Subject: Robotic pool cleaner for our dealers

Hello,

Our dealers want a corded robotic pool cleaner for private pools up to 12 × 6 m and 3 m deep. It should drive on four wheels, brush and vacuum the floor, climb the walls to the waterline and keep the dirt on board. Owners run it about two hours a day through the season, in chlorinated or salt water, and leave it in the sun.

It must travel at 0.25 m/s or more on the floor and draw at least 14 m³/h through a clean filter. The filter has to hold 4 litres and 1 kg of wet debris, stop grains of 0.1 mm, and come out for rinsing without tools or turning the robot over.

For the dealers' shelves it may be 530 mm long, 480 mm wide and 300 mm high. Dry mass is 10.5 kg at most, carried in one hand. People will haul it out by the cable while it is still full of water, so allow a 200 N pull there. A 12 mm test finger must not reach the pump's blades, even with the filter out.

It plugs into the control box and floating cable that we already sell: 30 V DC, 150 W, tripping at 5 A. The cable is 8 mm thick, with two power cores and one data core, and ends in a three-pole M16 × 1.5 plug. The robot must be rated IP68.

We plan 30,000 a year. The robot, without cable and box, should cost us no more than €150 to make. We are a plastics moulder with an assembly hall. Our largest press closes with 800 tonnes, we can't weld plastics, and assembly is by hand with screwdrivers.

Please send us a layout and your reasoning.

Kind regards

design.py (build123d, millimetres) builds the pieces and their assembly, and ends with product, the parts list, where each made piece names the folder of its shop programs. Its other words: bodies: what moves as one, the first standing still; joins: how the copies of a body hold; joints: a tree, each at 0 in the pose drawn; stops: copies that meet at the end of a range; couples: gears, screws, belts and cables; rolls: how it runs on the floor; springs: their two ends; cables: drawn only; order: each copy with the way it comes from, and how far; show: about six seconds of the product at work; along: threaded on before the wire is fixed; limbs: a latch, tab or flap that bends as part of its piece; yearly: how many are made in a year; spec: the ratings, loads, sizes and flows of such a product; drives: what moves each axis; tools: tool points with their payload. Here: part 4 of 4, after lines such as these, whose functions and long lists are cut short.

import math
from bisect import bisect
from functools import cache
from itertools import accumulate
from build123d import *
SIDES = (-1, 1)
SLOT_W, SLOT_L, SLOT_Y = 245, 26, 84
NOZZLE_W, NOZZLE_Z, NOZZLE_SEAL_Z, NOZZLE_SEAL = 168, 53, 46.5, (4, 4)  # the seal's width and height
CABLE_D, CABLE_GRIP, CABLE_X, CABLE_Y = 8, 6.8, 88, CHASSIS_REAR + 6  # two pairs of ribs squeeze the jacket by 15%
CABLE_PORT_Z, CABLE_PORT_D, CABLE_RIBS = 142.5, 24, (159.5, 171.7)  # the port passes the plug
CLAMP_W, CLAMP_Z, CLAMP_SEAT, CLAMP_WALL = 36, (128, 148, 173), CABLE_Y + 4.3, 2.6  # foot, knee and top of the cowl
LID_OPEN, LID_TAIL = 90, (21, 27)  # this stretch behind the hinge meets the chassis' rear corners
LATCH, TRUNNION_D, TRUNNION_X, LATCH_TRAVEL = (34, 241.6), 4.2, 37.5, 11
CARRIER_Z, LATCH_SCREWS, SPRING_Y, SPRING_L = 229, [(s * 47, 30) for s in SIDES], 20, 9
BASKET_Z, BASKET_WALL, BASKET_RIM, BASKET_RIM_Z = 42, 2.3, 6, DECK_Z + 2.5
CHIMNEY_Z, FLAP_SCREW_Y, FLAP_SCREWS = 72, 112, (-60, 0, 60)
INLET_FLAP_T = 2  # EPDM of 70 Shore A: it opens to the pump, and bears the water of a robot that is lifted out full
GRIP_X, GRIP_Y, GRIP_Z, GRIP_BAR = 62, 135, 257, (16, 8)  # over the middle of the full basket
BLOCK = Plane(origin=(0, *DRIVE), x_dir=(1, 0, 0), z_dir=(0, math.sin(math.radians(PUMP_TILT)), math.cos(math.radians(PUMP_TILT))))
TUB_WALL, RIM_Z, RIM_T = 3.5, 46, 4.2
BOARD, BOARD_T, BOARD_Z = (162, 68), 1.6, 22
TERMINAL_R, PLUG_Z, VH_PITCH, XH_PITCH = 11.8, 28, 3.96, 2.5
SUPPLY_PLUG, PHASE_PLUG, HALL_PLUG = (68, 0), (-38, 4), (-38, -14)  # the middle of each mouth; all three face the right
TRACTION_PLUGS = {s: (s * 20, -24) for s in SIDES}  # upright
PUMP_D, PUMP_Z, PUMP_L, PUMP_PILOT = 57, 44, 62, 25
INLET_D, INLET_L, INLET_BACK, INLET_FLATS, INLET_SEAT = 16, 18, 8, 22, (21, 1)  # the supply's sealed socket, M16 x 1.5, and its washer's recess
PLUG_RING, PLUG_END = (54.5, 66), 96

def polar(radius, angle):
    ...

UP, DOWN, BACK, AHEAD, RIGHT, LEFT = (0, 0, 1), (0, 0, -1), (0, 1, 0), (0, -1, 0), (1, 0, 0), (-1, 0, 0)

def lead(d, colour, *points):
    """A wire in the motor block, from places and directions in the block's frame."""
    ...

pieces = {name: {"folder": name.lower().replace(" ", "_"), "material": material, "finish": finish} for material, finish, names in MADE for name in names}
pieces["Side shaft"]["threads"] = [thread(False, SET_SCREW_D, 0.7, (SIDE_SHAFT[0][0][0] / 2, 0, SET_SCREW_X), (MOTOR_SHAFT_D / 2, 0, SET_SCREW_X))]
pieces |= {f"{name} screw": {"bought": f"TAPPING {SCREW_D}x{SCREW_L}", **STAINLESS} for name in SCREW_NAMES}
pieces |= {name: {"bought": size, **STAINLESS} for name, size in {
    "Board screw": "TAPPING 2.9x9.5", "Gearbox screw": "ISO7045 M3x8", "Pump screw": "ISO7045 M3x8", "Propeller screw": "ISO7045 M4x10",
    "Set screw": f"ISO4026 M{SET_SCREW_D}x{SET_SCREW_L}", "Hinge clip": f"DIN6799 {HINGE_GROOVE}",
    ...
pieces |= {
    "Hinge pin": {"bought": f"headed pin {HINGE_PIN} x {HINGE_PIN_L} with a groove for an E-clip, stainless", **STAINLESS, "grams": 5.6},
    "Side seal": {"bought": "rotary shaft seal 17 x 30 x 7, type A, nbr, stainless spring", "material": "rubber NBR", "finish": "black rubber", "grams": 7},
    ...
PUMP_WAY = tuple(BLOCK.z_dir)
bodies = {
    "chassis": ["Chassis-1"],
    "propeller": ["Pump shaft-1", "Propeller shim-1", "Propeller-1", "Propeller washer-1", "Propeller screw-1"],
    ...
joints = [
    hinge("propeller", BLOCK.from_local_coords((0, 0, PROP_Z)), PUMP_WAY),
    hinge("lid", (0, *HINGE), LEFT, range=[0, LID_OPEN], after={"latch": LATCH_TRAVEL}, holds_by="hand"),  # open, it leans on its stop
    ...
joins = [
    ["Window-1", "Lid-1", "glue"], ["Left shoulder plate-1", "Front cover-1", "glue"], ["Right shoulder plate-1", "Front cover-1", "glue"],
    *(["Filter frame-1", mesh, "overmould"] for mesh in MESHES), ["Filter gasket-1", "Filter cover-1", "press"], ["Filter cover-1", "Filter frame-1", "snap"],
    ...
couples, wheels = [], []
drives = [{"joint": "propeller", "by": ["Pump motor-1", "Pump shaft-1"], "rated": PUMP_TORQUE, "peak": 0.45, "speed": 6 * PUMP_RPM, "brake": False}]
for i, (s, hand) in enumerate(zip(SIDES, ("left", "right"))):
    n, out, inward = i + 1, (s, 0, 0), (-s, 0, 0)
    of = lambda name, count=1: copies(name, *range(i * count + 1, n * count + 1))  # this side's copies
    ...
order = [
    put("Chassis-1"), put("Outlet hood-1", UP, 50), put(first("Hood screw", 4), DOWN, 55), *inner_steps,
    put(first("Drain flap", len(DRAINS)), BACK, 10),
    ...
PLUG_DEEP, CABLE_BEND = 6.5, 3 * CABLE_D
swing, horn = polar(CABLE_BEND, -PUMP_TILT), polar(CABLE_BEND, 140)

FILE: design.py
cables = [{"d": CABLE_D, "finish": "blue rubber", "through": [
    ["chassis", list(BLOCK.from_local_coords((CABLE_X, 0, PLUG_END))), list(PUMP_WAY)],
    ["chassis", [CABLE_X, CABLE_Y - CABLE_BEND + swing[0], CABLE_RIBS[0] + swing[1]], list(PUMP_WAY)],
    *(["chassis", [CABLE_X, CABLE_Y, z], list(UP)] for z in CABLE_RIBS),
    ["chassis", [CABLE_X, CABLE_Y + CABLE_BEND + horn[0], CABLE_RIBS[1] + horn[1]], [0, *polar(1, 50)]]]}]
# What hangs on the block's cover lies in a loop, so that it is plugged in with the cover lifted.
cables += [lead(2.2, colour, ((CABLE_X, k * 2.4, RIM_Z - INLET_BACK), DOWN), ((CABLE_X + 10, k * 2.4, 31), RIGHT), ((CABLE_X + 20 - k * 2.4, 9.5, 32), BACK),
                ((CABLE_X + 10, 19 - k * 2.4, 33), LEFT), ((CABLE_X - 7, 10 - k * 2.4, 31), (-1, -0.9, 0)),
                ((SUPPLY_PLUG[0] - PLUG_DEEP, SUPPLY_PLUG[1] - k * VH_PITCH, PLUG_Z), LEFT))
           for k, colour in ((1, "red"), (0, "black"), (-1, "yellow"))]
cables += [lead(1.8, colour, ((0, 2.4 + k * 2, PUMP_Z), DOWN), ((9, 2.4 + k * 2, 35), RIGHT), ((18 - k * 2, 12, 35), BACK), ((8, 23 - k * 2, 34), LEFT),
                ((PHASE_PLUG[0] + 6, PHASE_PLUG[1] - k * VH_PITCH, PLUG_Z + 1), LEFT), ((PHASE_PLUG[0] - PLUG_DEEP, PHASE_PLUG[1] - k * VH_PITCH, PLUG_Z), LEFT))
           for k, colour in ((1, "blue"), (0, "green"), (-1, "yellow"))]
cables.append(lead(2.2, "grey", ((0, -3.5, PUMP_Z), DOWN), ((10, -3.5, 34), RIGHT), ((23, 9, 32), BACK), ((6, 20, 30), LEFT),
                   ((HALL_PLUG[0] + 10, HALL_PLUG[1] + 3, PLUG_Z), (-1, -0.7, 0)), ((HALL_PLUG[0] - PLUG_DEEP / 2, HALL_PLUG[1], PLUG_Z - 1), LEFT)))
for s, terminals in zip(SIDES, ([(k * TERMINAL_R, 0) for k in SIDES], [(0, k * TERMINAL_R) for k in SIDES])):
    x, y = TRACTION_PLUGS[s]
    for k, (v, w), colour in zip(SIDES, terminals, ("black", "red")):
        through = (s * 2.5, -9.5 + k * 2.5, BOARD_Z + BOARD_T)
        cables.append(lead(1.3, colour, ((s * 2.5, v, w + 0.25), UP), (through, UP), ((x + k * XH_PITCH / 2, y, BOARD_Z + 9), DOWN)))

product = {
    "name": "Robotic pool cleaner",
    "yearly": 30000,
    "pieces": pieces,
    "bodies": bodies,
    "joins": joins,
    "joints": joints,
    "stops": [
        {"joint": "lid", "at": 0, "between": ["Lid-1", "Chassis-1"]},
        {"joint": "lid", "at": LID_OPEN, "between": ["Lid-1", "Chassis-1"]},
        {"joint": "latch", "at": 0, "between": ["Latch button-1", "Lid-1"]},
        {"joint": "latch", "at": LATCH_TRAVEL, "between": ["Latch button-1", "Latch carrier-1"]},
        {"joint": "filter", "at": 0, "between": ["Filter frame-1", "Chassis-1"]},
    ],
    "couples": couples,
    "drives": drives,
    "rolls": {"along": list(AHEAD), "wheels": wheels},
    "tools": [{"on": "Filter frame-1", "at": [0, SLOT_Y + 30, BASKET_Z + 50], "payload_kg": 1}],  # wet debris
    "springs": [{"copy": "Latch spring-1", "from": ["lid", [0, SPRING_Y, CARRIER_Z]], "to": ["latch", [0, SPRING_Y, CARRIER_Z + SPRING_L]]}],
    "limbs": [{"name": "inlet flap", "of": "Inlet flap-1", "box": [[-NOZZLE_W, -50, -1], [NOZZLE_W, -7, INLET_FLAP_T + 1]],
               "at": [0, FLAP_SCREW_Y - 7, CHIMNEY_Z + INLET_FLAP_T / 2], "axis": [-1, 0, 0], "range": [0, 50]}],
    "cables": cables,
    "order": order,
    "show": [
        {"move": {"roll": 400, "propeller": 2160, "inlet flap": 50}, "seconds": 2, "steady": True},
        {"move": {"roll": 0, "propeller": 3960}, "seconds": 1.6, "steady": True},
        {"move": {"inlet flap": 0, "latch": LATCH_TRAVEL}, "seconds": 0.3},
        {"move": {"lid": LID_OPEN}, "seconds": 1},
        {"move": {"filter": 190}, "seconds": 1.2},
    ],
    "spec": {"size": [480, 430, 270], "grams": 9500, "volts": 30, "watts": 150, "ip": 68,
             "loads": [{"on": "Cable clamp-1", "newtons": 200, "way": [0, 1, 1], "at": [CABLE_X, CLAMP_SEAT + 2, CLAMP_Z[2] + 5]},  # hauled up full of water
                       {"on": "Filter grip-1", "newtons": 55, "way": list(UP), "at": [0, GRIP_Y, GRIP_Z - GRIP_BAR[1]]}]},
}
